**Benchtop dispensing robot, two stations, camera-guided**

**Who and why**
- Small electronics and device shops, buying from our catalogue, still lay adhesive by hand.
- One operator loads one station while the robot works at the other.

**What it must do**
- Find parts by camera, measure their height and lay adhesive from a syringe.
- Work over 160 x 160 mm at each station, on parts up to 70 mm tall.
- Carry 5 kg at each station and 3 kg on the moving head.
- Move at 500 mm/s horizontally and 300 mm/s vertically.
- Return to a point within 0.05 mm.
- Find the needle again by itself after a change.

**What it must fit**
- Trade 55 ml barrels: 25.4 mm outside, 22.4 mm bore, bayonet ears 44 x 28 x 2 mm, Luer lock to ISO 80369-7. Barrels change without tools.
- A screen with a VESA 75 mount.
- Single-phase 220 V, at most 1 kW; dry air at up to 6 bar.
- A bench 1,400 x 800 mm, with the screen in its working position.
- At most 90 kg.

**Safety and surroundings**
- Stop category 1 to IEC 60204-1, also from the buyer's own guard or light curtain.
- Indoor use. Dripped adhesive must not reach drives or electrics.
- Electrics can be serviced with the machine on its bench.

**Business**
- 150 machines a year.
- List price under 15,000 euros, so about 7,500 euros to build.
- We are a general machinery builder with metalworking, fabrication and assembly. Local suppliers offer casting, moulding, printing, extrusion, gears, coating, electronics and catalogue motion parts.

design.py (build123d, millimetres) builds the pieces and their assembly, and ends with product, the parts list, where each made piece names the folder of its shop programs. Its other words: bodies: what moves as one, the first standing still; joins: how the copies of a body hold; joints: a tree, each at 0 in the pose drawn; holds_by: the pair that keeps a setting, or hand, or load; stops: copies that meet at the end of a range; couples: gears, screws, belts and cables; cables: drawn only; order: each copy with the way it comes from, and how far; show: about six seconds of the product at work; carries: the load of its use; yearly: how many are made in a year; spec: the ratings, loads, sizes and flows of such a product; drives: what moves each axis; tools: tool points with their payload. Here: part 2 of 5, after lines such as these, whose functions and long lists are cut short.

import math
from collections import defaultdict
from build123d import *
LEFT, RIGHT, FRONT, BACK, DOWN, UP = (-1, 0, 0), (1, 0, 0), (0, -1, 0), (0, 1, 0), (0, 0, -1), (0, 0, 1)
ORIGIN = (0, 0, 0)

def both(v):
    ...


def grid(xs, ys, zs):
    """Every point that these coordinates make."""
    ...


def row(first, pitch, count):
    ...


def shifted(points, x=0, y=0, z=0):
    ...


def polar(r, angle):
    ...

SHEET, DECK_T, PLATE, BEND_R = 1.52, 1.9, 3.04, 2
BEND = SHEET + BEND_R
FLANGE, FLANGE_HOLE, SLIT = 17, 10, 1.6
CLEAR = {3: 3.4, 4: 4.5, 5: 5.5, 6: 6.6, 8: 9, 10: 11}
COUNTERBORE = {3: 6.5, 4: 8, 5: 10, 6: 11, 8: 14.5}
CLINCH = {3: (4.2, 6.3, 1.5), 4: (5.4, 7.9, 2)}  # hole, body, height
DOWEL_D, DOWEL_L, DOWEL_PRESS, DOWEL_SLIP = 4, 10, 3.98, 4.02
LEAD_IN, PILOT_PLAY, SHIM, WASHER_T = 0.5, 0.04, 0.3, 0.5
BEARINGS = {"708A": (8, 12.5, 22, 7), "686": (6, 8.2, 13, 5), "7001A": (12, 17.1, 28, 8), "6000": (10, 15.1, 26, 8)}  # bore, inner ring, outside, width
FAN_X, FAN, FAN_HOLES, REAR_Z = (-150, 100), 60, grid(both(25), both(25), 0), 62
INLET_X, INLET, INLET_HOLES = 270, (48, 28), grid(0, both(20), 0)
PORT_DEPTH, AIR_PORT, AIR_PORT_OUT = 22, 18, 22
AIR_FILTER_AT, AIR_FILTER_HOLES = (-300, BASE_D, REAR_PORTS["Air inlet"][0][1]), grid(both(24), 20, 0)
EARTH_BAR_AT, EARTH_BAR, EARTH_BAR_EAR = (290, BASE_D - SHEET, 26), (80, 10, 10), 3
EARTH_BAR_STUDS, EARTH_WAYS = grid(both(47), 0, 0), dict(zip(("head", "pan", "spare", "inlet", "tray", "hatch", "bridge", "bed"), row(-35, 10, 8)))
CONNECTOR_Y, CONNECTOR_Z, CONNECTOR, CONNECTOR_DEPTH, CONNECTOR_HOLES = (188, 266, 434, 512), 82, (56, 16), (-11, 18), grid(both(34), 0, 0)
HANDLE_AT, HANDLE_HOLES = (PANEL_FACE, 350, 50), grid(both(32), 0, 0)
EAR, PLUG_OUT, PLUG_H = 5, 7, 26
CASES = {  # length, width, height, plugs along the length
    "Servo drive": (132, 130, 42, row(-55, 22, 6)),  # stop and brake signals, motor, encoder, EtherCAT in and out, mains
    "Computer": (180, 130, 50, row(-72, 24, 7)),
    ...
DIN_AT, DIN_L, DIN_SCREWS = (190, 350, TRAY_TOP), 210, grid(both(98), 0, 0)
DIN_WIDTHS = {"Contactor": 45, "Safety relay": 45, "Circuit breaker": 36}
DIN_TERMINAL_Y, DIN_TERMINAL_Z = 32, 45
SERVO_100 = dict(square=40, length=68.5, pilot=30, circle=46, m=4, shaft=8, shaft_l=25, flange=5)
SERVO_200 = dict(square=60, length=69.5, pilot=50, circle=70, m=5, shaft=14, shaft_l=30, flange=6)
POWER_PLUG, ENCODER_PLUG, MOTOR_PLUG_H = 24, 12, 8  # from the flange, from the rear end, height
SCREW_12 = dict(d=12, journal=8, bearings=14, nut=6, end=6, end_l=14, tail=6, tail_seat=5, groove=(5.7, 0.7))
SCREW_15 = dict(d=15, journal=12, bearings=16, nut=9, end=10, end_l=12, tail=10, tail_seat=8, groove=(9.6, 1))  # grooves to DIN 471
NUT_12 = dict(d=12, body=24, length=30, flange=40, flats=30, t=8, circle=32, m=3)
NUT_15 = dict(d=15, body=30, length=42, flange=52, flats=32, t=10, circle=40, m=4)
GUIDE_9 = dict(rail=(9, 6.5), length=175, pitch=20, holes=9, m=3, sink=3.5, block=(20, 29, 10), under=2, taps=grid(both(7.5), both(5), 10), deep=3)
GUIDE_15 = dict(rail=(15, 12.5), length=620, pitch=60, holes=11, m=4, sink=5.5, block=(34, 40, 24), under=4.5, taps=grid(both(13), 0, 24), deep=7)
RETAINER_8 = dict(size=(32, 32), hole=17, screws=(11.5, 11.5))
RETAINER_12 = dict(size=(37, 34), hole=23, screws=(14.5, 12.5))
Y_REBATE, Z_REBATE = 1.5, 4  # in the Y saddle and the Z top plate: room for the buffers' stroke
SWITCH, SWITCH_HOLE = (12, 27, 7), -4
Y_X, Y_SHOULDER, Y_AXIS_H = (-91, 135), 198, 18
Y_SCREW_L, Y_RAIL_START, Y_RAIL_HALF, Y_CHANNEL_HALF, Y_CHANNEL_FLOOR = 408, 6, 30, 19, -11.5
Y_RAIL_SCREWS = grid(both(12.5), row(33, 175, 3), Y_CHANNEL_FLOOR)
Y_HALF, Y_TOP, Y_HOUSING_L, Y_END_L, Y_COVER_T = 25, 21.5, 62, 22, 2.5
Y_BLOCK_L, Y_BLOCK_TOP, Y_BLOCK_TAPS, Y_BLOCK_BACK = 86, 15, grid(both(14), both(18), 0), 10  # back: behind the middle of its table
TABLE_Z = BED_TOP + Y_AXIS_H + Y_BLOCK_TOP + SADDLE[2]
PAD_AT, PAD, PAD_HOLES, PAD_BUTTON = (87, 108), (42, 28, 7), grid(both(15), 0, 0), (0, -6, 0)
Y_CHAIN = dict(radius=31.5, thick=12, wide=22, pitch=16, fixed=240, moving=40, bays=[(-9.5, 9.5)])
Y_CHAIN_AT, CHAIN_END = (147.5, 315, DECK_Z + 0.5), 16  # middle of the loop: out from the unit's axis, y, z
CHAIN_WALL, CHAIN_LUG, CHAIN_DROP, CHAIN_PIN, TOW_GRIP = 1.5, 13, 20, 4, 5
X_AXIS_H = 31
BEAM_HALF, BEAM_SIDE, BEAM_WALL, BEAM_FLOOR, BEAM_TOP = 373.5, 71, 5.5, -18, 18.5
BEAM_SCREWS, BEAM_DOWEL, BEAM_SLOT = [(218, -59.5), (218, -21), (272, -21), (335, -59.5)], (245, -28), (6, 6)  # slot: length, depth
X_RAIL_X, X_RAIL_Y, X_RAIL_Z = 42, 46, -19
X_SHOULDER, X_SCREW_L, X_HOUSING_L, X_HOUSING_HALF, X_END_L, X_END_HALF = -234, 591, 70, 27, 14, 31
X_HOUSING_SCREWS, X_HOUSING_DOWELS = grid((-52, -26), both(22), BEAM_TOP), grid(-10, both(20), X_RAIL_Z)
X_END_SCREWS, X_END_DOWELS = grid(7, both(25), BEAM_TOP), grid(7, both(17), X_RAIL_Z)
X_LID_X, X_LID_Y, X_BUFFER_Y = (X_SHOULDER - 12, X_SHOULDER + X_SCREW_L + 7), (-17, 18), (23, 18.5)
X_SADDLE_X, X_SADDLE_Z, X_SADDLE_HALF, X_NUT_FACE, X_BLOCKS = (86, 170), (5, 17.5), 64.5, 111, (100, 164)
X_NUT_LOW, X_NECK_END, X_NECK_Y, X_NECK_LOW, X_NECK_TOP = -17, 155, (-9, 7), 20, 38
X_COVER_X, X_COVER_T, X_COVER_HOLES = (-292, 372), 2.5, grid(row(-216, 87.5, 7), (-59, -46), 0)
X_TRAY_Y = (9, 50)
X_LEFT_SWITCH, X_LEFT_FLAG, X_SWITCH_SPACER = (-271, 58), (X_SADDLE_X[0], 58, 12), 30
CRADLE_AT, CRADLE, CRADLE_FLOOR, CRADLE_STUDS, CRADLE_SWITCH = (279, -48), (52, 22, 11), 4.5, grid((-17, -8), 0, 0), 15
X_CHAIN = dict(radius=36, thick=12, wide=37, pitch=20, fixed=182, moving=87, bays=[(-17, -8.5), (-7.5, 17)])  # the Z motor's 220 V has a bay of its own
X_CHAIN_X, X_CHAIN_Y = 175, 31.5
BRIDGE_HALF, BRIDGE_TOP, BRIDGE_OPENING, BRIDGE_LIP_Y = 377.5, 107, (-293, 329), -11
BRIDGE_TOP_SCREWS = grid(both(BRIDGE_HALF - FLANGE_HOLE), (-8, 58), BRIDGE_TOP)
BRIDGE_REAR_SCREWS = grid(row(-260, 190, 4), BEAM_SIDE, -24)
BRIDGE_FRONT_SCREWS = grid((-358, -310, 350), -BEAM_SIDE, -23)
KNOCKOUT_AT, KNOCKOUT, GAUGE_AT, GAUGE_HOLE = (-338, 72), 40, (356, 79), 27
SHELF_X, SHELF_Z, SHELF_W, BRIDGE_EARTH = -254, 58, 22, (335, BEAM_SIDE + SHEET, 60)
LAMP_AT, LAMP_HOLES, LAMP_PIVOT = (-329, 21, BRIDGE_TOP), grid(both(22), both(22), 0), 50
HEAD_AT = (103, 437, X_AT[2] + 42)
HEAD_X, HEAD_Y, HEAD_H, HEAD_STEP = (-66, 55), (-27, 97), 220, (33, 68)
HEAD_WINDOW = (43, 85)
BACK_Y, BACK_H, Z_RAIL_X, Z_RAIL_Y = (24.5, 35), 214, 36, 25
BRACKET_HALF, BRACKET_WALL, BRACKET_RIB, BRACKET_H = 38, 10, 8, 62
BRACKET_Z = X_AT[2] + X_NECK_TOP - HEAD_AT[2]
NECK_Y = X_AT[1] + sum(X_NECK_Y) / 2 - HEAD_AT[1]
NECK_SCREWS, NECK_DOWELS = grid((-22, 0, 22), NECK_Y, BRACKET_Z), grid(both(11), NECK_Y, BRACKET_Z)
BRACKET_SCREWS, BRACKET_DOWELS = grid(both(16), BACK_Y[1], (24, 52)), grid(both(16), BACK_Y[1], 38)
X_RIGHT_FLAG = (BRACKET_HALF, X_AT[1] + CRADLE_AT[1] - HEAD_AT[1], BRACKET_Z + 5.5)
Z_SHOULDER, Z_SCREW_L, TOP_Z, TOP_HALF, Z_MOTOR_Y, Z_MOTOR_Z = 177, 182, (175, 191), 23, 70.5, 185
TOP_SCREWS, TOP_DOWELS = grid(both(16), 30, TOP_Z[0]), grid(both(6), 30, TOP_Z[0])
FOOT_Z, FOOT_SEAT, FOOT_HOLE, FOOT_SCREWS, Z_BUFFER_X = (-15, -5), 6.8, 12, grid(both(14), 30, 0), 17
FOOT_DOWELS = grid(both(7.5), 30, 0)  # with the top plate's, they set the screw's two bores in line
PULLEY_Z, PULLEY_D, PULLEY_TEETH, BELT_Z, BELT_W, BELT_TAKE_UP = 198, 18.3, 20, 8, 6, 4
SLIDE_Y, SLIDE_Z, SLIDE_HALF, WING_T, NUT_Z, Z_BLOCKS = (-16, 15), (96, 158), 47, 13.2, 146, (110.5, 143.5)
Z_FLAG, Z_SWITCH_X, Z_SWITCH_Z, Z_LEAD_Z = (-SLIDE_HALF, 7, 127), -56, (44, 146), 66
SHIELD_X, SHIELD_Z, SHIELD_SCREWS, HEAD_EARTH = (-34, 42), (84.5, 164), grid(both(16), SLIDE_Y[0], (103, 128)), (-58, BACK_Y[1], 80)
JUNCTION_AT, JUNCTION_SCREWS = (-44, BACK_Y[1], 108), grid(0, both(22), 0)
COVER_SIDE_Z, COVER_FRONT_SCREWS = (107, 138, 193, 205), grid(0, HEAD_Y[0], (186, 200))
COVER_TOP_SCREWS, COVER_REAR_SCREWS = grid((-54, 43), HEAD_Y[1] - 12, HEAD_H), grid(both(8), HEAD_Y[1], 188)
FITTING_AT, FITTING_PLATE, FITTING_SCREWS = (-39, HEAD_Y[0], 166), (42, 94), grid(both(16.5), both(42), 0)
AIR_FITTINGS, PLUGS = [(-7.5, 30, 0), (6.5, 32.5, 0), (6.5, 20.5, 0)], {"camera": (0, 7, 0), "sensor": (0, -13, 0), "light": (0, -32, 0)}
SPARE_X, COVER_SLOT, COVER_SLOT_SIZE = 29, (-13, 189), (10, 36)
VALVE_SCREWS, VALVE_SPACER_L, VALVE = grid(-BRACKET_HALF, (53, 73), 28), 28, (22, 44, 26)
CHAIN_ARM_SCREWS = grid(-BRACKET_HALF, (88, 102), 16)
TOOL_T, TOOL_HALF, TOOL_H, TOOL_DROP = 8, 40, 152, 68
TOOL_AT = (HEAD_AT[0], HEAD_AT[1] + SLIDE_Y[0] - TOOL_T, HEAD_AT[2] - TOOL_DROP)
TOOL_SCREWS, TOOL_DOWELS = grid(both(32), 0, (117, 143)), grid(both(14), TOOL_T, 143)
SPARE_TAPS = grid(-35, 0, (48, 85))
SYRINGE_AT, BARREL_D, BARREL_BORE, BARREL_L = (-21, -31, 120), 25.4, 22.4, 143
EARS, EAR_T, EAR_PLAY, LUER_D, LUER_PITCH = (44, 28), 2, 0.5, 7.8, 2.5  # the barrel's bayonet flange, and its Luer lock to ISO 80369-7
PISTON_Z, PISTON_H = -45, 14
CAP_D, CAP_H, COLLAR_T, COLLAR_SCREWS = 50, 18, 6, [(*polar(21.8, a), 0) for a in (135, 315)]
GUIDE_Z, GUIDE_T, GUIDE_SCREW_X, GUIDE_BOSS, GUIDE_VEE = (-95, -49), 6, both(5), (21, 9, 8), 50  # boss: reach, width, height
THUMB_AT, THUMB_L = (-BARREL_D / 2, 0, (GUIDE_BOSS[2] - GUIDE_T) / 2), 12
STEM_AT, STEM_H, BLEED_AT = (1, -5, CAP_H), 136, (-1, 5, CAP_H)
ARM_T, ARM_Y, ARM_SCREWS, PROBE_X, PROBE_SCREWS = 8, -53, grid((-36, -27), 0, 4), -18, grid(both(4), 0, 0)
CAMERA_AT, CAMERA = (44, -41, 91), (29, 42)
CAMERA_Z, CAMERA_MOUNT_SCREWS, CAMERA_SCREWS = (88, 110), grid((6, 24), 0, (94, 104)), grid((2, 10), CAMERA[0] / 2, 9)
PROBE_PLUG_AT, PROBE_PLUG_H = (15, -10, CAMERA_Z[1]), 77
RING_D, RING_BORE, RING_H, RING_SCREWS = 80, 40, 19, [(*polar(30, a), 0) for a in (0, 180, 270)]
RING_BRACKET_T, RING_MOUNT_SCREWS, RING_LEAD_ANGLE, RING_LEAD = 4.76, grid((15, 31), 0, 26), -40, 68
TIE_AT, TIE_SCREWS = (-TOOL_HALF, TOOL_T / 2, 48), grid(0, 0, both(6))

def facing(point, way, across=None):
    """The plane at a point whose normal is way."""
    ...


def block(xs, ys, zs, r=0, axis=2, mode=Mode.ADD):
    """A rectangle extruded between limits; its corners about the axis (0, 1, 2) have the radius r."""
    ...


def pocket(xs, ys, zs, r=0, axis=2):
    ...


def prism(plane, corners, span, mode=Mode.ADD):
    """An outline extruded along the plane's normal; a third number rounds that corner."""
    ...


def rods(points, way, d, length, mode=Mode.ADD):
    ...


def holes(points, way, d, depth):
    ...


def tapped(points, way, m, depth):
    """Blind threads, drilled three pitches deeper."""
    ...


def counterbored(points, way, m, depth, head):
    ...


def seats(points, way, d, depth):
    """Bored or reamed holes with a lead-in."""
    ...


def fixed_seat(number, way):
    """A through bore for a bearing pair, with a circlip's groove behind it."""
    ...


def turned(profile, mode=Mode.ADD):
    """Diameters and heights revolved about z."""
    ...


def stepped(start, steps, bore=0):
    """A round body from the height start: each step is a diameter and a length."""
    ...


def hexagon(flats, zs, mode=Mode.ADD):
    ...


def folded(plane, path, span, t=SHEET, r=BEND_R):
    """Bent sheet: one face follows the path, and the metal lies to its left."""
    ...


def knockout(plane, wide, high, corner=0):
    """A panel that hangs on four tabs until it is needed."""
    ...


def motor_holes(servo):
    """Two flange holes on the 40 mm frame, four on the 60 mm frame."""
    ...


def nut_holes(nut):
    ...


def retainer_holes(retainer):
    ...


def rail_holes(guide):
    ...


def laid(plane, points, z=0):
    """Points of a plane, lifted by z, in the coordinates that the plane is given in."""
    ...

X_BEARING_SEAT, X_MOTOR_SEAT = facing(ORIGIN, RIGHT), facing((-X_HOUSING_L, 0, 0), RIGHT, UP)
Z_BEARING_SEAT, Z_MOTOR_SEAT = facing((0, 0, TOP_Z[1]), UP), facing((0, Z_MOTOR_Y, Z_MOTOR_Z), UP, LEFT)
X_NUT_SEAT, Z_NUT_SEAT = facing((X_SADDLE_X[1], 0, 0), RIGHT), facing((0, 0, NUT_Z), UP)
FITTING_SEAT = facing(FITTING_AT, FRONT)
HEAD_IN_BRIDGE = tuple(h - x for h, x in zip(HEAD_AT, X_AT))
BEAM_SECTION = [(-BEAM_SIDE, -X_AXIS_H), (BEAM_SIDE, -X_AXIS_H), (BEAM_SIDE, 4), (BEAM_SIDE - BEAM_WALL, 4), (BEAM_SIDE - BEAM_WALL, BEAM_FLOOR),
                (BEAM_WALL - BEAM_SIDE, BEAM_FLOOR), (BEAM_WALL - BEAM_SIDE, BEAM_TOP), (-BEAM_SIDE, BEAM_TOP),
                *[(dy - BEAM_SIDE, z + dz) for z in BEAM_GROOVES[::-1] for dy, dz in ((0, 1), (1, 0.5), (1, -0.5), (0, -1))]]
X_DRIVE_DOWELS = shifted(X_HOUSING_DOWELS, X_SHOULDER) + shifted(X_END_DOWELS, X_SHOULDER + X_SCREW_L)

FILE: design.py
def make_x_beam():
    """An extruded channel; the seats of the rails and of the screw's blocks are milled to one level."""
    floor = (-X_AXIS_H, BEAM_TOP)
    deep = BEAM_FLOOR + X_AXIS_H
    with BuildPart() as beam:
        prism(Plane.YZ, BEAM_SECTION, both(BEAM_HALF))
        for y in both(X_RAIL_Y):
            pocket([X_RAIL_X + v for v in both(GUIDE_15["length"] / 2 + 7)], (y - 7.55, y + 7.55), (X_RAIL_Z, BEAM_FLOOR), 6)
        for xs in ((-BEAM_HALF - 20, X_SHOULDER + 6), (X_SHOULDER + X_SCREW_L - 8, BEAM_HALF + 20)):
            pocket(xs, both(X_END_HALF + 2), (X_RAIL_Z, BEAM_FLOOR), 6)
        pocket((-BEAM_HALF - 20, X_SHOULDER - X_HOUSING_L + 11), (-37, 90), floor, 6)  # room for motor and cables
        pocket((X_RAIL_X + GUIDE_15["length"] / 2, BEAM_HALF + 20), (X_END_HALF + 1, 90), floor, 6)
        counterbored([(side * x, y, BEAM_FLOOR) for x, y in BEAM_SCREWS for side in (-1, 1)], DOWN, 6, deep, 7.5)
        seats([(-BEAM_DOWEL[0], BEAM_DOWEL[1], -X_AXIS_H)], UP, DOWEL_SLIP, deep)
        with BuildSketch(facing((*BEAM_DOWEL, -X_AXIS_H), UP)):  # the right dowel only squares the beam, whatever the columns' spacing
            SlotOverall(BEAM_SLOT[0], DOWEL_SLIP)
        extrude(amount=BEAM_SLOT[1], mode=Mode.SUBTRACT)
        seats(X_DRIVE_DOWELS, DOWN, DOWEL_PRESS, deep)
        holes(grid([X_RAIL_X + x for x in rail_holes(GUIDE_15)], both(X_RAIL_Y), BEAM_FLOOR), DOWN, 4, deep)
        holes([(x, y, BEAM_FLOOR) for x, y, _ in shifted(X_HOUSING_SCREWS, X_SHOULDER) + shifted(X_END_SCREWS, X_SHOULDER + X_SCREW_L)], DOWN, 4, deep)
        holes([(X_LEFT_SWITCH[0] + SWITCH_HOLE, X_LEFT_SWITCH[1], BEAM_FLOOR)], DOWN, 3, deep)
        tapped(BRIDGE_FRONT_SCREWS, BACK, 4, 8)
        tapped(BRIDGE_REAR_SCREWS, FRONT, 4, 8)
    return beam.part


def make_x_motor_housing():
    """Narrow enough for the saddle's wings and blocks to pass beside it."""
    left, half = -X_HOUSING_L, SERVO_200["square"] / 2
    with BuildPart() as housing:
        block((left, 0), both(X_HOUSING_HALF), (X_RAIL_Z, BEAM_TOP))
        block((left, left + 10), both(half), both(half))
        pocket((left + 10, -19), both(16.5), both(half), 8)
        pocket((-SHIM, 0), both(RETAINER_12["size"][0] / 2 + 0.5), both(half))
        fixed_seat("7001A", LEFT)
        seats([(left, 0, 0)], RIGHT, SERVO_200["pilot"], 3.5)
        holes([(left, 0, 0)], RIGHT, 32, 19)
        holes(laid(X_MOTOR_SEAT, motor_holes(SERVO_200)), RIGHT, 5, 10)
        tapped(laid(X_BEARING_SEAT, retainer_holes(RETAINER_12)) + [(0, X_BUFFER_Y[0], 0)], LEFT, 3, 6)
        counterbored(X_HOUSING_SCREWS, DOWN, 4, BEAM_TOP - X_RAIL_Z, 5)
        seats(X_HOUSING_DOWELS, UP, DOWEL_SLIP, 8)
        tapped(grid(X_LID_X[0] - X_SHOULDER, X_LID_Y, BEAM_TOP), DOWN, 3, 6.5)
    return housing.part


def make_x_end_block():
    with BuildPart() as end:
        block((0, X_END_L), both(X_END_HALF), (X_RAIL_Z, BEAM_TOP))
        seats([ORIGIN], RIGHT, BEARINGS["6000"][2], 12.5)  # the bearing floats, and the screw ends 1.5 short of the floor
        counterbored(X_END_SCREWS, DOWN, 4, BEAM_TOP - X_RAIL_Z, 5)
        seats(X_END_DOWELS, UP, DOWEL_SLIP, 8)
        tapped(grid(X_END_L / 2, X_LID_Y, BEAM_TOP), DOWN, 3, 6.5)
        tapped([(0, X_BUFFER_Y[1], 0)], RIGHT, 3, 6)
    return end.part


def make_x_saddle():
    """Rides on four blocks under the covers; its neck rises between them to carry the head. At the left end, wings and neck reach past the motor housing."""
    (left, right), (_, top) = X_SADDLE_X, X_SADDLE_Z
    with BuildPart() as saddle:
        block(X_SADDLE_X, both(X_SADDLE_HALF), X_SADDLE_Z)
        pocket((left - 20, X_NUT_FACE), both(X_HOUSING_HALF + 1.5), X_SADDLE_Z, 6)
        block((X_NUT_FACE, right), both(X_HOUSING_HALF), (X_NUT_LOW, X_SADDLE_Z[0]))
        block((X_NUT_FACE, X_NECK_END), X_NECK_Y, (top, X_NECK_TOP))
        block((HEAD_AT[0] - BRACKET_HALF, X_NUT_FACE), X_NECK_Y, (X_NECK_LOW, X_NECK_TOP))
        seats([(right, 0, 0)], LEFT, NUT_15["body"], NUT_15["length"] + 1)
        holes([(X_NUT_FACE, 0, 0)], RIGHT, SCREW_15["d"] + 3, right - X_NUT_FACE)
        tapped(laid(X_NUT_SEAT, nut_holes(NUT_15)), LEFT, 4, 12)
        counterbored(X_BLOCK_SCREWS, DOWN, 4, X_SADDLE_Z[1] - X_SADDLE_Z[0], 5.5)
        tapped(shifted(NECK_SCREWS, *HEAD_IN_BRIDGE), DOWN, 6, 12)
        seats(shifted(NECK_DOWELS, *HEAD_IN_BRIDGE), DOWN, DOWEL_PRESS, 8)
        tapped([X_LEFT_FLAG], RIGHT, 3, 6)
    return saddle.part


X_BLOCK_SCREWS = grid(X_BLOCKS, [y + p[0] for y in both(X_RAIL_Y) for p in GUIDE_15["taps"]], X_SADDLE_Z[1])
X_COVER_SECTION = [(-BEAM_SIDE, 0), (X_NECK_Y[0] - 1.5, 0), (X_NECK_Y[0] - 1.5, 4.5), (-13, 4.5), (-13, X_COVER_T), (-21, X_COVER_T), (-21, 4), (-23.5, 4),
                   (-23.5, X_COVER_T), (1 - BEAM_SIDE, X_COVER_T), (-BEAM_SIDE, X_COVER_T - 1)]


def make_x_cover():
    """A ribbed strip over the front rail, tapped in pairs for accessories."""
    with BuildPart() as cover:
        prism(Plane.YZ, X_COVER_SECTION, X_COVER_X)
        holes(X_COVER_HOLES + shifted(CRADLE_STUDS, *CRADLE_AT), UP, 3, X_COVER_T)
        holes(grid(X_LID_X, X_LID_Y[0], 0), UP, CLEAR[3], X_COVER_T)
    return cover.part


X_ANCHOR_AT = (X_CHAIN_X - X_CHAIN["fixed"] - CHAIN_END / 2, X_CHAIN_Y, BEAM_TOP + SHEET)
X_TOW_AT = (X_CHAIN_X - X_CHAIN["moving"] - CHAIN_END / 2, X_CHAIN_Y, X_ANCHOR_AT[2] + 2 * X_CHAIN["radius"])
X_CHAIN_STUDS = grid(0, both(9), 0)


def make_x_chain_tray():
    with BuildPart() as tray:
        folded(Plane.YZ, [(X_TRAY_Y[0], 16), (X_TRAY_Y[0], 0), (X_TRAY_Y[1], 0)], X_COVER_X)
        holes(grid(X_LID_X, X_LID_Y[1], 0), UP, CLEAR[3], SHEET)
        holes(shifted(X_CHAIN_STUDS, *X_ANCHOR_AT[:2]), UP, 3, SHEET)
    return tray.part


def make_switch_cradle():
    length, w, h = CRADLE
    with BuildPart() as cradle:
        block(both(length / 2), both(w / 2), (0, h))
        pocket((4 - length / 2, length), (-w, w / 2 - 3), (CRADLE_FLOOR, h), 3.5)
        holes(CRADLE_STUDS, UP, CLEAR[3], CRADLE_FLOOR)
        holes([(CRADLE_SWITCH + SWITCH_HOLE, 0, 0)], UP, 3, CRADLE_FLOOR)
    return cradle.part


def make_bridge_cover():
    """Top and rear in one, with a lip along the head's opening."""
    rear, front, top = BEAM_SIDE + SHEET, -BEAM_SIDE - SHEET, BRIDGE_TOP
    back = [(rear, -X_AXIS_H), (rear, top)]
    with BuildPart() as cover:
        folded(Plane.YZ, back + [(BRIDGE_LIP_Y + 5, top)], both(BRIDGE_HALF))
        folded(Plane.YZ, back + [(BRIDGE_LIP_Y, top), (BRIDGE_LIP_Y, top - 10)], (BRIDGE_OPENING[0] + 2, BRIDGE_OPENING[1] - 2))
        for end, opening in zip(both(BRIDGE_HALF), BRIDGE_OPENING):
            block((end, opening), (front, 0), (top - SHEET, top))
        holes(BRIDGE_TOP_SCREWS, DOWN, CLEAR[3] + 0.2, SHEET)
        holes(BRIDGE_REAR_SCREWS, BACK, CLEAR[4], SHEET)
        holes(shifted(LAMP_HOLES, *LAMP_AT), DOWN, CLINCH[4][0], SHEET)
        holes([LAMP_AT], DOWN, 12, SHEET)
        holes([BRIDGE_EARTH], FRONT, 4, SHEET)
        holes(SHELF_SCREWS, BACK, CLEAR[3], SHEET)
    return cover.part


SHELF_SCREWS = grid([SHELF_X + v for v in both(5)], BEAM_SIDE, SHELF_Z + 14)


def make_cable_shelf():
    """A rest for the leads of added equipment; the origin is its heel on the rear cover."""
    with BuildPart() as shelf:
        folded(Plane.YZ, [(-50, 0), (0, 0), (0, 22)], both(SHELF_W / 2))
        holes(shifted(SHELF_SCREWS, -SHELF_X, -BEAM_SIDE, -SHELF_Z), FRONT, CLINCH[3][0], SHEET)
    return shelf.part


def end_cover(side):
    """Front and side, with a flange under the bridge cover."""
    x, front, top = side * BRIDGE_HALF, -BEAM_SIDE - SHEET, BRIDGE_TOP - SHEET
    opening, rear = BRIDGE_OPENING[side > 0], BEAM_SIDE - 0.3
    with BuildPart() as cover:
        folded(Plane.XY, [(opening, front), (x, front), (x, rear)][::side], (-X_AXIS_H, top - 6))
        folded(Plane.XY, [(opening, front), (x, front), (x, front + 10)][::side], (-X_AXIS_H, top - 0.3))
        folded(Plane.XZ, [(x, 0), (x, top), (x - side * FLANGE, top)][::side], (-front - 12, 3 - rear))
        holes([p for p in BRIDGE_TOP_SCREWS if p[0] * side > 0], DOWN, CLINCH[3][0], 2 * SHEET)
        for sx, _, sz in BRIDGE_FRONT_SCREWS:
            if sx * side > 0:
                pocket((sx - 4.5, sx + 4.5), (front, -BEAM_SIDE), (sz - 2.25, sz + 2.25), 2.2, 1)
        if side < 0:
            knockout(facing((KNOCKOUT_AT[0], front, KNOCKOUT_AT[1]), FRONT), KNOCKOUT, KNOCKOUT)
        else:
            pocket([GAUGE_AT[0] + v for v in both(GAUGE_HOLE / 2)], (front, -BEAM_SIDE), [GAUGE_AT[1] + v for v in both(GAUGE_HOLE / 2)])
            holes(grid(opening + 6, front, [GAUGE_AT[1] + v for v in both(8.5)]), BACK, CLEAR[3], SHEET)
    return cover.part


def make_left_end_cover():
    return end_cover(-1)


def make_right_end_cover():
    return end_cover(1)


# ======== Head

def make_head_bracket():
    """A ribbed angle from the X saddle's neck to the Z back plate."""
    y0, y1, z0 = BACK_Y[1], NECK_Y + 7, BRACKET_Z
    with BuildPart() as bracket:
        prism(Plane.YZ, [(y0, z0), (y1, z0), (y1, 26), (y0 + 20, BRACKET_H), (y0, BRACKET_H)], both(BRACKET_HALF))
        pocket(both(BRACKET_HALF - BRACKET_RIB), (y0 + BRACKET_WALL, y1 + 20), (z0 + BRACKET_WALL, BRACKET_H), 8.5)
        holes(NECK_SCREWS, UP, CLEAR[6], BRACKET_WALL)
        seats(NECK_DOWELS, UP, DOWEL_SLIP, BRACKET_WALL)
        holes(BRACKET_SCREWS, BACK, CLEAR[5], BRACKET_WALL)
        seats(BRACKET_DOWELS, BACK, DOWEL_PRESS, BRACKET_WALL)
        holes(VALVE_SCREWS + CHAIN_ARM_SCREWS, RIGHT, 3, BRACKET_RIB + 1)
        tapped([X_RIGHT_FLAG], LEFT, 3, 6)
    return bracket.part


def make_z_back_plate():
    xs, (front, back) = (HEAD_X[0] + SHEET, HEAD_X[1] - SHEET), BACK_Y
    t = back - front
    with BuildPart() as plate:
        block(xs, BACK_Y, (0, BACK_H))
        pocket((xs[0] + 10, xs[1] - 10), BACK_Y, (TOP_Z[0], BACK_H + 10), 4, 1)  # seat of the top plate, and cable way
        pocket(both(20), BACK_Y, (70, 155), 8, 1)
        pocket((xs[0] - 10, -50), (back - 2.5, back), (-10, HEAD_STEP[1] + 5), 4, 1)  # passes the left end cover
        for x in both(Z_RAIL_X):
            pocket((x - 4.55, x + 4.55), (front, Z_RAIL_Y), (0, BACK_H))
        holes(grid(both(Z_RAIL_X), front, [GUIDE_9["length"] / 2 + z for z in rail_holes(GUIDE_9)]), BACK, 3, t)
        holes(grid(Z_SWITCH_X, front, [z - SWITCH_HOLE for z in Z_SWITCH_Z]), BACK, 3, t)
        holes(grid(Z_SWITCH_X, front, Z_LEAD_Z), BACK, 9, t)
        holes(BRACKET_SCREWS, FRONT, 5, t)
        seats(BRACKET_DOWELS, FRONT, DOWEL_SLIP, t)
        holes(laid(facing(JUNCTION_AT, BACK), JUNCTION_SCREWS), FRONT, 3, t)
        holes([HEAD_EARTH], FRONT, 4, t)
        tapped(TOP_SCREWS, DOWN, 4, 10)
        seats(TOP_DOWELS, DOWN, DOWEL_PRESS, 8)
        tapped(FOOT_SCREWS, UP, 4, 11)
        seats(FOOT_DOWELS, UP, DOWEL_PRESS, 8)
        for x, way in zip(xs, (RIGHT, LEFT)):
            tapped(grid(x, 30, COVER_SIDE_Z), way, 3, 5.5)
    return plate.part


def make_z_top_plate():
    """Holds the screw's fixed bearings and, behind them, the motor; the covers are screwed to its ends."""
    ys, (low, top) = (HEAD_Y[0] + SHEET, HEAD_Y[1] - SHEET), TOP_Z
    with BuildPart() as plate:
        block(both(TOP_HALF), (ys[0] + 8, ys[1]), TOP_Z)
        block(both(6), (ys[0], ys[0] + 8), (low, top + 14))
        pocket(both(TOP_HALF), (Z_MOTOR_Y - 22, ys[1]), (low, Z_MOTOR_Z))
        pocket(both(TOP_HALF), (ys[0], SLIDE_Y[0] + 1), (low, low + Z_REBATE))  # the shield rises into it while the buffer gives
        seats([(0, 0, top)], DOWN, BEARINGS["708A"][2], SCREW_12["bearings"])
        holes([(0, 0, top)], DOWN, 18, top - low)
        with BuildSketch(Z_MOTOR_SEAT):  # the motor slides to tension the belt
            SlotCenterToCenter(BELT_TAKE_UP, SERVO_100["pilot"] + 0.1, rotation=90)
            with Locations(*motor_holes(SERVO_100)):
                SlotCenterToCenter(BELT_TAKE_UP, CLEAR[4], rotation=90)
        extrude(amount=top - Z_MOTOR_Z, mode=Mode.SUBTRACT)
        tapped(laid(Z_BEARING_SEAT, retainer_holes(RETAINER_8)), DOWN, 3, 6)
        counterbored(shifted(TOP_SCREWS, z=top - low), DOWN, 4, top - low, 4.5)
        seats(TOP_DOWELS, UP, DOWEL_SLIP, top - low)
        tapped([(Z_BUFFER_X, 0, low)], UP, 3, 6)
        tapped(shifted(COVER_FRONT_SCREWS[:1], y=SHEET), BACK, 3, 6)
        holes(shifted(COVER_FRONT_SCREWS[1:], y=SHEET), BACK, 3, 8)
        tapped(shifted(COVER_REAR_SCREWS, y=-SHEET), FRONT, 3, 5.5)
    return plate.part


def make_z_foot_block():
    low, top = FOOT_Z
    with BuildPart() as foot:
        block(both(TOP_HALF), (-9, BACK_Y[1]), FOOT_Z)
        block(both(TOP_HALF), BACK_Y, (low, 0))
        seats([(0, 0, top)], DOWN, BEARINGS["686"][2], FOOT_SEAT)  # the bearing floats
        holes([(0, 0, top)], DOWN, FOOT_HOLE, top - low)  # the circlip's lugs turn in it
        counterbored(shifted(FOOT_SCREWS, z=low), UP, 4, -low, 4.5)
        seats(FOOT_DOWELS, DOWN, DOWEL_SLIP, 8)
        holes([(Z_BUFFER_X, 0, top)], DOWN, 3, top - low)
    return foot.part


Z_BLOCK_SCREWS = [(x + p[0], SLIDE_Y[1] - WING_T, z + p[1]) for x in both(Z_RAIL_X) for z in Z_BLOCKS for p in GUIDE_9["taps"]]
TOOL_IN_HEAD = tuple(t - h for t, h in zip(TOOL_AT, HEAD_AT))


def make_z_slide():
    """A nut housing with wings for the four blocks and an apron for the tool plate."""
    (front, back), (low, _), apron = SLIDE_Y, SLIDE_Z, 6
    with BuildPart() as slide:
        block(both(22), SLIDE_Y, (low, NUT_Z))
        for side in (-1, 1):
            block((side * 22, side * SLIDE_HALF), (back - WING_T, back), SLIDE_Z)
        block(both(TOOL_HALF), (front, front + apron), (40, low))
        seats([(0, 0, NUT_Z)], DOWN, NUT_12["body"], NUT_12["length"] + 1)
        holes([(0, 0, NUT_Z)], DOWN, 15, NUT_Z - low)
        tapped(laid(Z_NUT_SEAT, nut_holes(NUT_12)), DOWN, 3, 9)
        holes(Z_BLOCK_SCREWS, BACK, CLEAR[3], WING_T)
        holes(shifted(TOOL_SCREWS, *TOOL_IN_HEAD), BACK, 4, TOOL_T + apron)
        seats(shifted(TOOL_DOWELS, *TOOL_IN_HEAD), BACK, DOWEL_PRESS, apron)
        tapped([Z_FLAG], RIGHT, 3, 6)
        tapped(SHIELD_SCREWS, BACK, 3, 6)
    return slide.part


def make_z_shield():
    """Keeps fingers and adhesive out of the cover's window when the tools are down."""
    with BuildPart() as shield:
        block(SHIELD_X, (SLIDE_Y[0] - SHEET, SLIDE_Y[0]), SHIELD_Z, 2, 1)
        holes(SHIELD_SCREWS, FRONT, CLEAR[3], SHEET)
    return shield.part


def make_head_cover():
    """Front, sides and top in one; the sides step back over the beam."""
    (left, right), (front, rear), top = HEAD_X, HEAD_Y, HEAD_H
    face = (front, front + SHEET)
    with BuildPart() as cover:
        folded(Plane.XY, [(left, rear), (left, front), (right, front), (right, rear)], (0, top - BEND - 1))
        folded(Plane.YZ, [(rear, top), (front, top), (front, top - 20)], (left + BEND + 1, right - BEND - 1))
        block((left + SHEET + 0.2, right - SHEET - 0.2), (front + BEND + 1, rear), (top - SHEET, top))
        for x, way in ((left, RIGHT), (right, LEFT)):
            block((x, x + way[0] * SHEET), (front + BEND + 1, rear), (top - 20, top))
            holes(grid(x, 30, COVER_SIDE_Z), way, CLEAR[3] + 0.2, SHEET)
        pocket(HEAD_X, (HEAD_STEP[0], rear + 10), (-10, HEAD_STEP[1]), 2, 0)
        pocket(both(HEAD_WINDOW[0]), face, (-10, HEAD_WINDOW[1]), 1, 1)
        pocket([FITTING_AT[0] + v for v in both(14)], face, [FITTING_AT[2] + v for v in both(39)], 6, 1)
        pocket([COVER_SLOT[0] + v for v in both(COVER_SLOT_SIZE[0] / 2)], face, [COVER_SLOT[1] + v for v in both(COVER_SLOT_SIZE[1] / 2)], 4.9, 1)
        holes(laid(FITTING_SEAT, FITTING_SCREWS), BACK, CLINCH[3][0], SHEET)
        spare = facing((SPARE_X, front, FITTING_AT[2]), FRONT)
        knockout(spare, 34, 85, 9)
        holes(laid(spare, FITTING_SCREWS) + COVER_FRONT_SCREWS, BACK, CLEAR[3], SHEET)
        holes(COVER_TOP_SCREWS, DOWN, CLEAR[3] + 0.2, SHEET)
    return cover.part


def make_head_rear_cover():
    rear, top = HEAD_Y[1], HEAD_H - SHEET
    with BuildPart() as cover:
        folded(Plane.YZ, [(rear, HEAD_STEP[1]), (rear, top), (rear - 19, top)], (HEAD_X[0] + SHEET + 0.3, HEAD_X[1] - SHEET - 0.3))
        holes(COVER_TOP_SCREWS, DOWN, CLINCH[3][0], 2 * SHEET)
        holes(COVER_REAR_SCREWS, FRONT, CLEAR[3], SHEET)
    return cover.part


def make_fitting_plate():
    with BuildPart() as plate:
        with BuildSketch():
            RectangleRounded(*FITTING_PLATE, 2)
        extrude(amount=PLATE)
        holes(FITTING_SCREWS, UP, CLEAR[3], PLATE)
        holes(AIR_FITTINGS + [PLUGS["light"], PLUGS["camera"]], UP, 8.3, PLATE)
        holes([PLUGS["sensor"]], UP, 16.3, PLATE)
    return plate.part


def make_valve_spacer():
    ys = [p[1] - VALVE_SCREWS[0][1] for p in VALVE_SCREWS]
    with BuildPart() as spacer:
        block((-VALVE_SPACER_L, 0), (ys[0] - 5, ys[1] + 5), both(5), 2, 0)
        holes(grid(0, ys, 0), LEFT, CLEAR[3], VALVE_SPACER_L)
    return spacer.part

def make_chain_arm():
    """Tows the X cable chain; it passes under the bridge cover's lip and over the cable shelf."""
    x, y, z = (t - h for t, h in zip(X_TOW_AT, HEAD_IN_BRIDGE))
    side, half = -BRACKET_HALF - SHEET, X_CHAIN["wide"] / 2
    with BuildPart() as arm:
        folded(Plane.XZ, [(x + CHAIN_END / 2, z), (side, z), (side, z - 22)], (half - y, -half - y))
        prism(Plane.YZ, [(81, 9), (y - half - 2, 9), (y - half - 2, z - 22), (y, z - 22), (y, z - 8), (110, z - 8), (81, 24)], (side, side + SHEET))
        holes(CHAIN_ARM_SCREWS, LEFT, CLEAR[3], SHEET)
        holes(shifted(X_CHAIN_STUDS, x, y, z), DOWN, 3, SHEET)
    return arm.part


# ======== Tools

GUIDE_SCREWS = shifted(grid(GUIDE_SCREW_X, 0, GUIDE_Z), SYRINGE_AT[0], TOOL_T, SYRINGE_AT[2])


def make_tool_plate():
    with BuildPart() as plate:
        block(both(TOOL_HALF), (0, TOOL_T), (0, TOOL_H), 1, 1)
        counterbored(TOOL_SCREWS, BACK, 4, TOOL_T, 4)
        seats(TOOL_DOWELS, FRONT, DOWEL_SLIP, TOOL_T)
        holes(CAMERA_MOUNT_SCREWS + SPARE_TAPS, BACK, 3, TOOL_T)
        holes(RING_MOUNT_SCREWS, BACK, 4, TOOL_T)
        counterbored(GUIDE_SCREWS, FRONT, 3, TOOL_T, 3.5)
        holes(ARM_SCREWS, BACK, CLEAR[3], TOOL_T)
        tapped(shifted(TIE_SCREWS, *TIE_AT), RIGHT, 3, 6)
    return plate.part


def make_syringe_collar():
    """The cap's bayonet ring: the barrel's ears pass its oblong opening, and a quarter turn shuts them in its recess. The origin is under the ears."""
    long, wide = (v + 2 * EAR_PLAY for v in EARS)
    with BuildPart() as collar:
        stepped(-COLLAR_T, [(CAP_D, COLLAR_T + CAP_SEAT)])
        with BuildSketch():  # the lands that are left stop the turn
            Circle(long / 2)
            with PolarLocations(0, 2, 90):
                Rectangle(long, long, align=Align.MIN, mode=Mode.SUBTRACT)
            for turn in (0, 90):
                SlotOverall(long, wide, rotation=turn)
        extrude(amount=CAP_SEAT, mode=Mode.SUBTRACT)
        with BuildSketch():
            SlotOverall(long - EAR_PLAY, wide - EAR_PLAY)
        extrude(amount=-COLLAR_T, mode=Mode.SUBTRACT)
        holes(shifted(COLLAR_SCREWS, z=CAP_SEAT), DOWN, CLEAR[3], COLLAR_T + CAP_SEAT)
    return collar.part


def make_syringe_guide():
    """A thumb screw presses the barrel against two flats in the bore, at the height that needle and work ask for.
    With Z 50 mm down, the barrel lifts out under the head's plugs."""
    back, bore, (reach, wide, high) = -SYRINGE_AT[1], BARREL_D + 1, GUIDE_BOSS
    with BuildPart() as guide:
        with BuildSketch(Plane.XY.offset(-GUIDE_T / 2)) as outline:
            Circle(bore / 2 + 2.5)
            Rectangle(17, back, align=(Align.CENTER, Align.MIN))
            Rectangle(reach, wide, align=(Align.MAX, Align.CENTER))
            fillet([v for v in outline.vertices() if v.X > 1 - reach and v.Y < back - 1 and abs(v.Y) > 1], 6)
        extrude(amount=GUIDE_T)
        block((-reach, -bore / 2), both(wide / 2), (0, high - GUIDE_T / 2))
        with BuildSketch() as vee:
            Circle(bore / 2)
            with PolarLocations(BARREL_D / 2, 2, -GUIDE_VEE, 2 * GUIDE_VEE, endpoint=True):
                Rectangle(2, bore, align=(Align.MIN, Align.CENTER), mode=Mode.SUBTRACT)
            fillet([v for edge in vee.edges().filter_by(GeomType.LINE) for v in edge.vertices()], 6)
        extrude(amount=high, both=True, mode=Mode.SUBTRACT)
        holes([THUMB_AT], LEFT, 4, reach)
        tapped(grid(GUIDE_SCREW_X, back, 0), FRONT, 3, 7)
    return guide.part


SPIGOT_D, SPIGOT_L, GROOVE_D, GROOVE_Z, CAP_SEAT = BARREL_BORE - 0.2, 9, 20, (-6, -4), EAR_T + 0.2
PISTON_RANGE = (2 - BARREL_L - PISTON_Z, -SPIGOT_L - PISTON_H - PISTON_Z)  # from the barrel's cone to the cap


def make_syringe_cap():
    """With the collar screwed under it, a quarter-turn adapter; an O-ring seals the barrel's bore."""
    with BuildPart() as cap:
        turned([(0, -SPIGOT_L), (SPIGOT_D - 2, -SPIGOT_L), (SPIGOT_D, 1 - SPIGOT_L), (SPIGOT_D, GROOVE_Z[0]), (GROOVE_D, GROOVE_Z[0]), (GROOVE_D, GROOVE_Z[1]),
                (SPIGOT_D, GROOVE_Z[1]), (SPIGOT_D, CAP_SEAT), (CAP_D, CAP_SEAT), (CAP_D, CAP_H - LEAD_IN), (CAP_D - 2 * LEAD_IN, CAP_H), (0, CAP_H)])
        tapped(shifted(COLLAR_SCREWS, z=CAP_SEAT), UP, 3, 9)
        tapped([STEM_AT], DOWN, 8, 11)
        holes([BLEED_AT], DOWN, 5, 7)
        holes([STEM_AT, BLEED_AT], DOWN, 4.2, CAP_H + SPIGOT_L)
    return cap.part


def make_probe_arm():
    """Reaches round the syringe to hold the height sensor."""
    left = -TOOL_HALF
    with BuildPart() as arm:
        prism(Plane.XY, [(left, 0), (left, ARM_Y, 2), (PROBE_X + 9, ARM_Y), (PROBE_X + 9, ARM_Y + 6), (left + 5, ARM_Y + 6, 3.5), (left + 5, -11, 3.5), (-22, -11, 2), (-22, 0)], (0, ARM_T))
        tapped(ARM_SCREWS, FRONT, 3, 6)
        holes(shifted(PROBE_SCREWS, PROBE_X, ARM_Y, ARM_T / 2), BACK, 3, 6)
    return arm.part


def make_camera_bracket():
    x, y, _ = CAMERA_AT
    face = y + CAMERA[0] / 2
    with BuildPart() as bracket:
        prism(Plane.XY, [(1, 0), (1, -17), (x - 15, -17), (x - 15, face), (x + 15, face), (x + 15, face + 8), (x - 7, face + 8, 4.5), (x - 7, 0)], CAMERA_Z)
        counterbored(shifted(CAMERA_MOUNT_SCREWS, y=-17), BACK, 3, 17, 3.5)
        holes(shifted(CAMERA_SCREWS, *CAMERA_AT), BACK, CLEAR[3], 8)
        holes([PROBE_PLUG_AT], DOWN, 6, 10)
        holes([PROBE_PLUG_AT], DOWN, 5, CAMERA_Z[1] - CAMERA_Z[0])
    return bracket.part


def make_light_bracket():
    x, y, _ = CAMERA_AT
    with BuildPart() as bracket:
        rods([(x, y, 0)], UP, RING_D, RING_BRACKET_T)
        pocket((0, 2 * x), (-13, 0), (0, RING_BRACKET_T))  # flat beside the bend
        folded(Plane.YZ, [(-30, 0), (0, 0), (0, 34)], (9, 37), RING_BRACKET_T, 7.5)
        holes([(x, y, 0)], UP, RING_BORE, RING_BRACKET_T)
        holes(shifted(RING_SCREWS, x, y), UP, CLEAR[3], RING_BRACKET_T)
        holes(RING_MOUNT_SCREWS, FRONT, CLEAR[4], RING_BRACKET_T)
    return bracket.part


def make_tie_block():
    """A cable tie passes through it to hold the leads of an added valve."""
    with BuildPart() as tie:
        block((-15, 0), both(TOOL_T / 2), both(10), 1, 0)
        holes(TIE_SCREWS, LEFT, CLEAR[3], 15)
        holes([(-9, -TOOL_T / 2, 0)], BACK, CLEAR[3], TOOL_T)
    return tie.part


# ======== Standard parts

HEADS = {"Cap": {3: (5.5, 3, 2.5), 4: (7, 4, 3), 5: (8.5, 5, 4), 6: (10, 6, 5), 8: (13, 8, 6)},
         "Button": {3: (5.7, 1.65, 2), 4: (7.6, 2.2, 2.5), 5: (9.5, 2.75, 3)}, "Countersunk": {5: (11.2, 3.1, 3)}}  # diameter, height, key
STANDARDS = {"Cap": "ISO4762", "Button": "ISO7380", "Countersunk": "ISO10642"}


def make_screw(kind, m, length):
    d, h, key = HEADS[kind][m]
    head = {"Cap": [(m, 0), (d, 0), (d, 0.9 * h), (d - 0.2 * h, h)], "Button": [(m, 0), (d, 0), (d, 0.15 * h), (0.9 * d, 0.4 * h), (0.45 * d, h)],
            "Countersunk": [(m, -h), (d, 0)]}[kind]
    top = head[-1][1]
    with BuildPart() as screw:
        turned([(0, -length), (0.8 * m, -length), (m, 0.1 * m - length), *head, (0, top)])
        hexagon(key, (top - 0.55 * h, top), Mode.SUBTRACT)
    return screw.part


def round_part(start, steps, bore=0):
    with BuildPart() as part:
        stepped(start, steps, bore)
    return part.part


def make_nut(m, flats, h):
    with BuildPart() as nut:
        hexagon(flats, (0, h))
        holes([ORIGIN], UP, m, h)
    return nut.part


def make_clinch_nut(m):
    return round_part(-0.9, [(CLINCH[m][0], 0.9), CLINCH[m][1:]], m)


def make_dowel():
    with BuildPart() as dowel:
        stepped(0, [(DOWEL_D, DOWEL_L)])
        chamfer(dowel.edges().filter_by(GeomType.CIRCLE), 0.4)
    return dowel.part


def make_spacer(h):
    with BuildPart() as spacer:
        hexagon(5.5, (0, h))
        rods([ORIGIN], DOWN, 3, 6)
        holes([(0, 0, h)], DOWN, 3, 8)
    return spacer.part


def make_inner_ring(number):
    bore, ring, _, w = BEARINGS[number]
    return round_part(0, [(ring, w)], bore)


def make_outer_ring(number):
    _, ring, outside, w = BEARINGS[number]
    return round_part(0, [(outside, w)], ring + 0.1)


# ======== Bought drive parts

def make_stator(s):
    """An AC servo's frame, winding and encoder; z = 0 is the flange."""
    half, corner = s["square"] / 2, s["circle"] / 2 / math.sqrt(2) - s["m"] - 0.3
    with BuildPart() as case:
        block(both(half), both(half), (-s["length"], 0), 2)
        for sx, sy, _ in grid(both(1), both(1), 0):
            pocket((sx * corner, sx * 2 * half), (sy * corner, sy * 2 * half), (-s["length"], -s["flange"]), 2)
        rods([ORIGIN], UP, s["pilot"] - PILOT_PLAY, 2.5)
        for z in (-POWER_PLUG, ENCODER_PLUG - s["length"]):
            block((half, half + MOTOR_PLUG_H), both(8), (z - 7, z + 7), 2, 0)
        holes(motor_holes(s), DOWN, CLEAR[s["m"]], s["flange"])
        holes([(0, 0, 2.5)], DOWN, s["shaft"] + 0.06, s["length"] - 4)
        holes([(0, 0, -11.9)], DOWN, half + 0.6, 30.2)
    return case.part


def make_rotor(s):
    return round_part(8 - s["length"], [(s["shaft"], s["length"] - 50), (s["square"] / 2, 30), (s["shaft"], 12 + s["shaft_l"])])


def make_ball_screw(s, length):
    """z = 0 is the shoulder at the fixed bearings; the journals lie above it."""
    tail = [(s["tail"], 1), s["groove"], (s["tail"], s["tail_seat"]), (s["tail"] + 2, 2), (s["d"], length - 1)]
    return round_part(-sum(step[1] for step in tail), tail + [(s["journal"], s["bearings"] + s["nut"] + 1), (s["end"], s["end_l"])])


def make_circlip(groove, t, lip):
    with BuildPart() as clip:
        stepped(0, [(max(groove, lip), t)], min(groove, lip))
        pocket((0, groove), both(groove / 10), (0, t))
    return clip.part


def make_ball_nut(n):
    with BuildPart() as nut:
        stepped(-n["length"], [(n["body"] - PILOT_PLAY, n["length"]), (n["flange"], n["t"])], n["d"] + 0.06)
        for side in (-1, 1):
            pocket(both(n["flange"]), (side * n["flats"] / 2, side * n["flange"]), (0, n["t"]))
        holes(nut_holes(n), UP, CLEAR[n["m"]], n["t"])
    return nut.part


def make_lock_nut(s):
    with BuildPart() as nut:
        stepped(0, [(s["journal"] + 4, 3.5), (s["journal"] + 7, s["nut"] - 3.5)], s["journal"])
        for side in (-1, 1):
            pocket(both(20), (side * (s["journal"] / 2 + 2.5), side * 20), (0, s["nut"]))
    return nut.part


def make_coupling(d, motor_bore, motor_l, screw_bore, screw_l):
    """A disc coupling with two clamp hubs; z = 0 is the motor's end."""
    length = motor_l + screw_l
    with BuildPart() as coupling:
        stepped(0, [(d, length / 2 - 3), (d - 3, 1.5), (d, 3), (d - 3, 1.5), (d, length / 2 - 3)], screw_bore)
        holes([ORIGIN], UP, motor_bore, motor_l)
        for z in (0, length - 7):
            pocket((0, d), both(0.4), (z, z + 7))
            holes([(0.35 * d, 3, z + 3.5)], BACK, 4.5, d)
    return coupling.part


def make_pulley(bore):
    with BuildPart() as pulley:
        stepped(0, [(20, BELT_Z - 0.5), (PULLEY_D, BELT_W + 1), (22, 1)], bore)
        holes([(*polar(PULLEY_D / 2 - 0.25, a), BELT_Z - 0.5) for a in row(9, 360 / PULLEY_TEETH, PULLEY_TEETH)], UP, 1.75, BELT_W + 1)
        pocket((0, 12), both(0.4), (0, 6))
    return pulley.part


def make_belt():  # without its teeth
    with BuildPart() as belt:
        with BuildSketch():
            SlotCenterToCenter(Z_MOTOR_Y, PULLEY_D + 2.5, rotation=90)
            SlotCenterToCenter(Z_MOTOR_Y, PULLEY_D + 0.04, rotation=90, mode=Mode.SUBTRACT)
        extrude(amount=BELT_W)
    return belt.part


def rail_section(g, play=0):
    w, h = g["rail"][0] / 2 + play, g["rail"][1] + play
    groove = g["rail"][1] * 0.7
    side = [(w, 0), (w, groove - 1), (w - 1, groove), (w, groove + 1), (w, h)]
    return side + [(-x, z) for x, z in side[::-1]]


def make_rail(g):
    with BuildPart() as rail:
        prism(Plane.XZ, rail_section(g), both(g["length"] / 2))
        tops = grid(0, rail_holes(g), g["rail"][1])
        holes(tops, DOWN, CLEAR[g["m"]], g["rail"][1])
        holes(tops, DOWN, COUNTERBORE[g["m"]] - 0.5, g["sink"])
    return rail.part


def make_guide_block(g):
    w, length, h = g["block"]
    with BuildPart() as carriage:
        block(both(w / 2), both(length / 2 - 5), (g["under"], h))
        block(both(w / 2 - 0.5), both(length / 2), (g["under"], h - 0.5))
        prism(Plane.XZ, rail_section(g, 0.03), both(length), Mode.SUBTRACT)
        holes(g["taps"], DOWN, g["m"], g["deep"] + 0.5)
    return carriage.part


def channel_section(play, floor, top):
    w = Y_CHANNEL_HALF - play
    side = [(w, floor), (w, -4), (w + 2, -2), (w + 2, 0), (w, 2), (w, top)]
    return side + [(-x, z) for x, z in side[::-1]]


def make_y_rail():
    with BuildPart() as rail:
        block(both(Y_RAIL_HALF), (Y_RAIL_START, Y_SCREW_L - 1), (-Y_AXIS_H, 5), 1, 1)
        prism(Plane.XZ, channel_section(0, Y_CHANNEL_FLOOR, 6), (-Y_SCREW_L, 0), Mode.SUBTRACT)
        counterbored(Y_RAIL_SCREWS, DOWN, 5, Y_AXIS_H, 3)
    return rail.part


def make_y_block():
    """Guide block and ball nut in one."""
    with BuildPart() as carriage:
        prism(Plane.XZ, channel_section(0.03, Y_CHANNEL_FLOOR + 1, 6), both(Y_BLOCK_L / 2))
        block(both(Y_HALF), both(Y_BLOCK_L / 2), (6, Y_BLOCK_TOP))
        holes([(0, -Y_BLOCK_L / 2, 0)], BACK, SCREW_12["d"] + 0.06, Y_BLOCK_L)
        holes(shifted(Y_BLOCK_TAPS, z=Y_BLOCK_TOP), DOWN, 5, 8)
    return carriage.part


def make_limit_switch():
    """It senses at its +y end, and its lead leaves the other."""
    w, length, h = SWITCH
    with BuildPart() as switch:
        block(both(w / 2), both(length / 2), (0, h), 1)
        counterbored([(0, SWITCH_HOLE, h)], DOWN, 3, h, 3.2)
        holes([(0, 8, h)], DOWN, 7, 0.2)
    return switch.part


def make_cable_chain(c):  # its hinged links are drawn as one piece
    """It lies about the origin, with the fixed run at +x. The loop rolls half as far as the axis, so neither run ever runs out."""
    r, half, runs = c["radius"], c["wide"] / 2, ((c["radius"], c["fixed"]), (-c["radius"], c["moving"]))
    with BuildPart() as chain:
        for less, (low, high), mode in ((0, both(half), Mode.ADD), *[(CHAIN_WALL, bay, Mode.SUBTRACT) for bay in c["bays"]]):
            t = c["thick"] - 2 * less
            with BuildSketch(Plane.XY.offset(low)):
                Circle(r + t / 2)
                Circle(r - t / 2, mode=Mode.SUBTRACT)
                Rectangle(4 * r, 2 * r, align=(Align.CENTER, Align.MIN), mode=Mode.SUBTRACT)
                for x, length in runs:
                    with Locations((x, 0)):
                        Rectangle(t, length, align=(Align.CENTER, Align.MIN))
            extrude(amount=high - low, mode=mode)
        hinges = [Pos(x, y) for x, length in runs for y in range(c["pitch"], length - 5, c["pitch"])]
        hinges += PolarLocations(r, round(math.pi * r / c["pitch"]) + 1, 180, 180, endpoint=True).local_locations
        with BuildSketch():  # gaps between the cross bars
            with Locations(*hinges):
                Rectangle(c["thick"] + 2, 3)
        extrude(amount=half - CHAIN_WALL, both=True, mode=Mode.SUBTRACT)
        with BuildSketch(Plane.XY.offset(half), Plane.XY.offset(-half)):  # seam and pin of each hinge
            with Locations(*hinges):
                Rectangle(c["thick"] + 2, 0.6)
                Circle(CHAIN_PIN / 2)
        extrude(amount=0.5, both=True, mode=Mode.SUBTRACT)
    return chain.part


def chain_sleeve(c):
    block(both(c["thick"] / 2), both(CHAIN_END / 2), (0, c["wide"]))
    pocket(both(c["thick"] / 2 - 2), both(CHAIN_END / 2), (3, c["wide"] - 3))


def make_chain_anchor():
    with BuildPart() as end:
        chain_sleeve(Y_CHAIN)
        block(both(CHAIN_LUG + 2), both(4), (-0.5, 2))
        holes(grid(both(CHAIN_LUG - 2), 0, 2), DOWN, CLEAR[3], 3)
    return end.part


def tow_taps(side):
    return grid(-CHAIN_LUG * side, both(4), TABLE_Z - Y_CHAIN_AT[2])


def make_chain_tow(side):
    top = TABLE_Z - Y_CHAIN_AT[2]
    with BuildPart() as end:
        chain_sleeve(Y_CHAIN)
        block((-8 * side, -3 * side), both(CHAIN_END / 2), (Y_CHAIN["wide"] - 2, top))
        block((-(CHAIN_LUG + 4) * side, -3 * side), both(CHAIN_END / 2), (top - 6, top))
        holes(tow_taps(side), DOWN, 3, 6)
    return end.part


def make_x_chain_end():
    with BuildPart() as end:
        block(both(CHAIN_END / 2), both(X_CHAIN["wide"] / 2), (0, X_CHAIN["thick"]))
        pocket(both(CHAIN_END / 2), both(X_CHAIN["wide"] / 2 - CHAIN_WALL), (CHAIN_WALL, X_CHAIN["thick"]))
        holes(X_CHAIN_STUDS, UP, CLEAR[3], 3)
    return end.part


# ======== Bought electrical and air parts

def make_cased_unit(name):
    length, w, h, plugs = CASES[name]
    with BuildPart() as case:
        block(both(length / 2), both(w / 2), (0, h), 2)
        block(both(length / 2 + 2 * EAR), both(w / 2 - 8), (0, 2))
        holes(grid(both(length / 2 + EAR), 0, 0), UP, CLEAR[4], 2)
        for x in plugs:
            block((x - 8, x + 8), (-w / 2 - 2 * PLUG_OUT, -w / 2), (8, PLUG_H))
        if length > 100:
            with BuildSketch(Plane.XY.offset(h)):  # cooling ribs
                with GridLocations(10, 1, length // 10 - 1, 1):
                    Rectangle(5, w - 16)
            extrude(amount=-4, mode=Mode.SUBTRACT)
    return case.part


def make_din_rail():
    side = [(13.5, 0), (13.5, 6.5), (17.5, 6.5), (17.5, 7.5), (12.5, 7.5), (12.5, 1)]  # EN 60715 top hat, 35 x 7.5
    with BuildPart() as rail:
        prism(Plane.YZ, side + [(-y, z) for y, z in side[::-1]], both(DIN_L / 2))
        holes(DIN_SCREWS, UP, CLEAR[4], 1)
    return rail.part


def make_din_unit(name):
    xs = both(DIN_WIDTHS[name] / 2)
    with BuildPart() as unit:
        block(xs, both(40), (3, DIN_TERMINAL_Z))
        block(xs, both(22), (DIN_TERMINAL_Z, 60))
        pocket(xs, both(15), (3, 7.5))
        pocket(xs, both(17.5), (6.5, 7.5))
    return unit.part


def make_tray_connector():
    """Panel socket and latched plug, each with six keyed modules."""
    (length, w), (rear, front) = CONNECTOR, CONNECTOR_DEPTH
    with BuildPart() as connector:
        block(both(length / 2), both(w / 2), (rear, front), 2)
        block(both(length / 2 + 10), both(w / 2 + 2), (0, 2), 2)
        block(both(10), (-w / 2 - 3, -w / 2), (6, front), 1)  # latch
        holes(CONNECTOR_HOLES, UP, CLEAR[3], 2)
    return connector.part


def make_tray_handle():
    reach = HANDLE_HOLES[1][0]
    with BuildPart() as handle:
        folded(Plane.XZ, [(reach + 4, 0), (reach + 4, 32), (-reach - 4, 32), (-reach - 4, 0)], both(5), 8, 4)
        holes(HANDLE_HOLES, UP, 4, 10)
    return handle.part


def make_earth_bar():
    length, w, h = EARTH_BAR
    with BuildPart() as bar:
        block(both(length / 2), both(w / 2), (0, h))
        block(both(length / 2 + 13), both(w / 2), (0, EARTH_BAR_EAR))
        holes(EARTH_BAR_STUDS, UP, CLEAR[4], EARTH_BAR_EAR)
        rods(grid(list(EARTH_WAYS.values()), w / 2, h / 2), BACK, 6, 3)  # a clamp screw for each wire
    return bar.part


def make_air_filter():
    """The origin is on its bracket, level with the ports; +y is down."""
    with BuildPart() as unit:
        block(both(30), (-12, 26), (0, 2), 3)
        block(both(AIR_PORT), both(12), (2, AIR_PORT_OUT + 18), 3, 1)
        rods([(0, 12, AIR_PORT_OUT)], BACK, 32, 48)  # bowl
        rods([(0, 60, AIR_PORT_OUT)], BACK, 8, 12)  # drain
        rods([(-AIR_PORT, 0, AIR_PORT_OUT)], LEFT, 16, 32)  # shut-off and dump valve, with a push-in fitting for 8 mm tube
        block((-AIR_PORT - 22, -AIR_PORT - 4), both(3), (AIR_PORT_OUT, AIR_PORT_OUT + 18), 2)
        holes([(-AIR_PORT - 32, 0, AIR_PORT_OUT)], RIGHT, 8, 15)
        holes(AIR_FILTER_HOLES, UP, CLEAR[4], 2)
    return unit.part


def make_fan():
    with BuildPart() as fan:
        block(both(FAN / 2), both(FAN / 2), (0, 20), 4)
        holes([ORIGIN], UP, FAN - 4, 20)
        rods([ORIGIN], UP, 26, 18)
        with BuildSketch(Plane.XY.offset(3)):
            with PolarLocations(20, 7):
                Rectangle(19, 2, rotation=20)
        extrude(amount=14)
        holes(FAN_HOLES, UP, 4, 20)
    return fan.part


def make_fan_filter():
    with BuildPart() as guard:
        with BuildSketch():
            RectangleRounded(FAN, FAN, 4)
            with GridLocations(1, 6, 1, 8):
                Rectangle(38, 4, mode=Mode.SUBTRACT)
        extrude(amount=4)
        holes(FAN_HOLES, UP, CLEAR[4], 4)
    return guard.part


def make_mains_inlet():
    with BuildPart() as inlet:
        block(both(INLET[0] / 2), both(INLET[1] / 2), (-24, 0))
        block(both(INLET[0] / 2 + 3), both(25), (0, 3), 4)
        pocket((-22, 2.5), both(8.5), (-14, 3), 2)  # IEC 60320 C14
        block((9, 21), both(9), (3, 7), 1)
        holes(INLET_HOLES, UP, CLEAR[3], 3)
    return inlet.part


def make_push_button():
    with BuildPart() as button:
        turned([(0, -30), (14, -30), (14, -14), (16, -14), (16, 0), (20, 0), (20, 1), (17, 3), (14, 3), (14, 2), (11.5, 2), (11.5, 3), (0, 3)])
    return button.part


def make_stop_button():
    with BuildPart() as button:
        turned([(0, -42), (20, -42), (20, -14), (22, -14), (22, 0), (42, 0), (42, 2), (38, 5), (30, 5), (30, 9), (24, 9), (24, 16), (20, 19), (0, 20)])
    return button.part


def make_regulator():
    with BuildPart() as regulator:
        turned([(0, -45), (21, -45), (21, -14), (22, -14), (22, 0), (26, 0), (26, 2), (20, 2), (20, 5), (28, 5), (28, 12), (25, 14), (0, 14)])
    return regulator.part


def make_pressure_switch():
    with BuildPart() as switch:
        block(both(15), both(15), (0, 2), 1)
        pocket(both(12), both(12), (1.5, 2))
        block(both(GAUGE_HOLE / 2 - 0.1), both(GAUGE_HOLE / 2 - 0.1), (-26, 0), 1)
        for side in (-1, 1):
            prism(Plane.YZ, [(side * 13, -SHEET - 0.05), (side * (GAUGE_HOLE / 2 + 0.4), -SHEET - 0.05), (side * 13, -8)], both(4))
    return switch.part


def make_head_terminals():
    with BuildPart() as strip:
        block(both(8), both(17), (0, 14), 1)
        block(both(5), both(26), (0, 3))
        holes(JUNCTION_SCREWS, UP, CLEAR[3], 3)
    return strip.part


def make_solenoid_valve():
    """The origin is its first screw, on the spacer."""
    w, length, h = VALVE
    with BuildPart() as valve:
        block((-w, 0), (-12, length - 12), (-8, h - 8), 2, 1)
        block((2 - w, -2), (length - 12, length - 4), (-6, h - 10), 2, 1)
        rods([(-w / 2, -6, -8)], DOWN, 5, 22)  # silenced quick exhaust
        holes([(-w / 2, -12, 4)], BACK, 4, 1)  # manual override
        counterbored(grid(-w, [p[1] - VALVE_SCREWS[0][1] for p in VALVE_SCREWS], 0), RIGHT, 3, w, 11)
    return valve.part


def make_touch_pad():
    with BuildPart() as pad:
        block(both(PAD[0] / 2), both(PAD[1] / 2), (0, PAD[2]), 4)
        rods([PAD_BUTTON], UP, 12, PAD[2] + 0.5)
        counterbored(shifted(PAD_HOLES, z=PAD[2]), DOWN, 3, PAD[2], 3.2)
    return pad.part
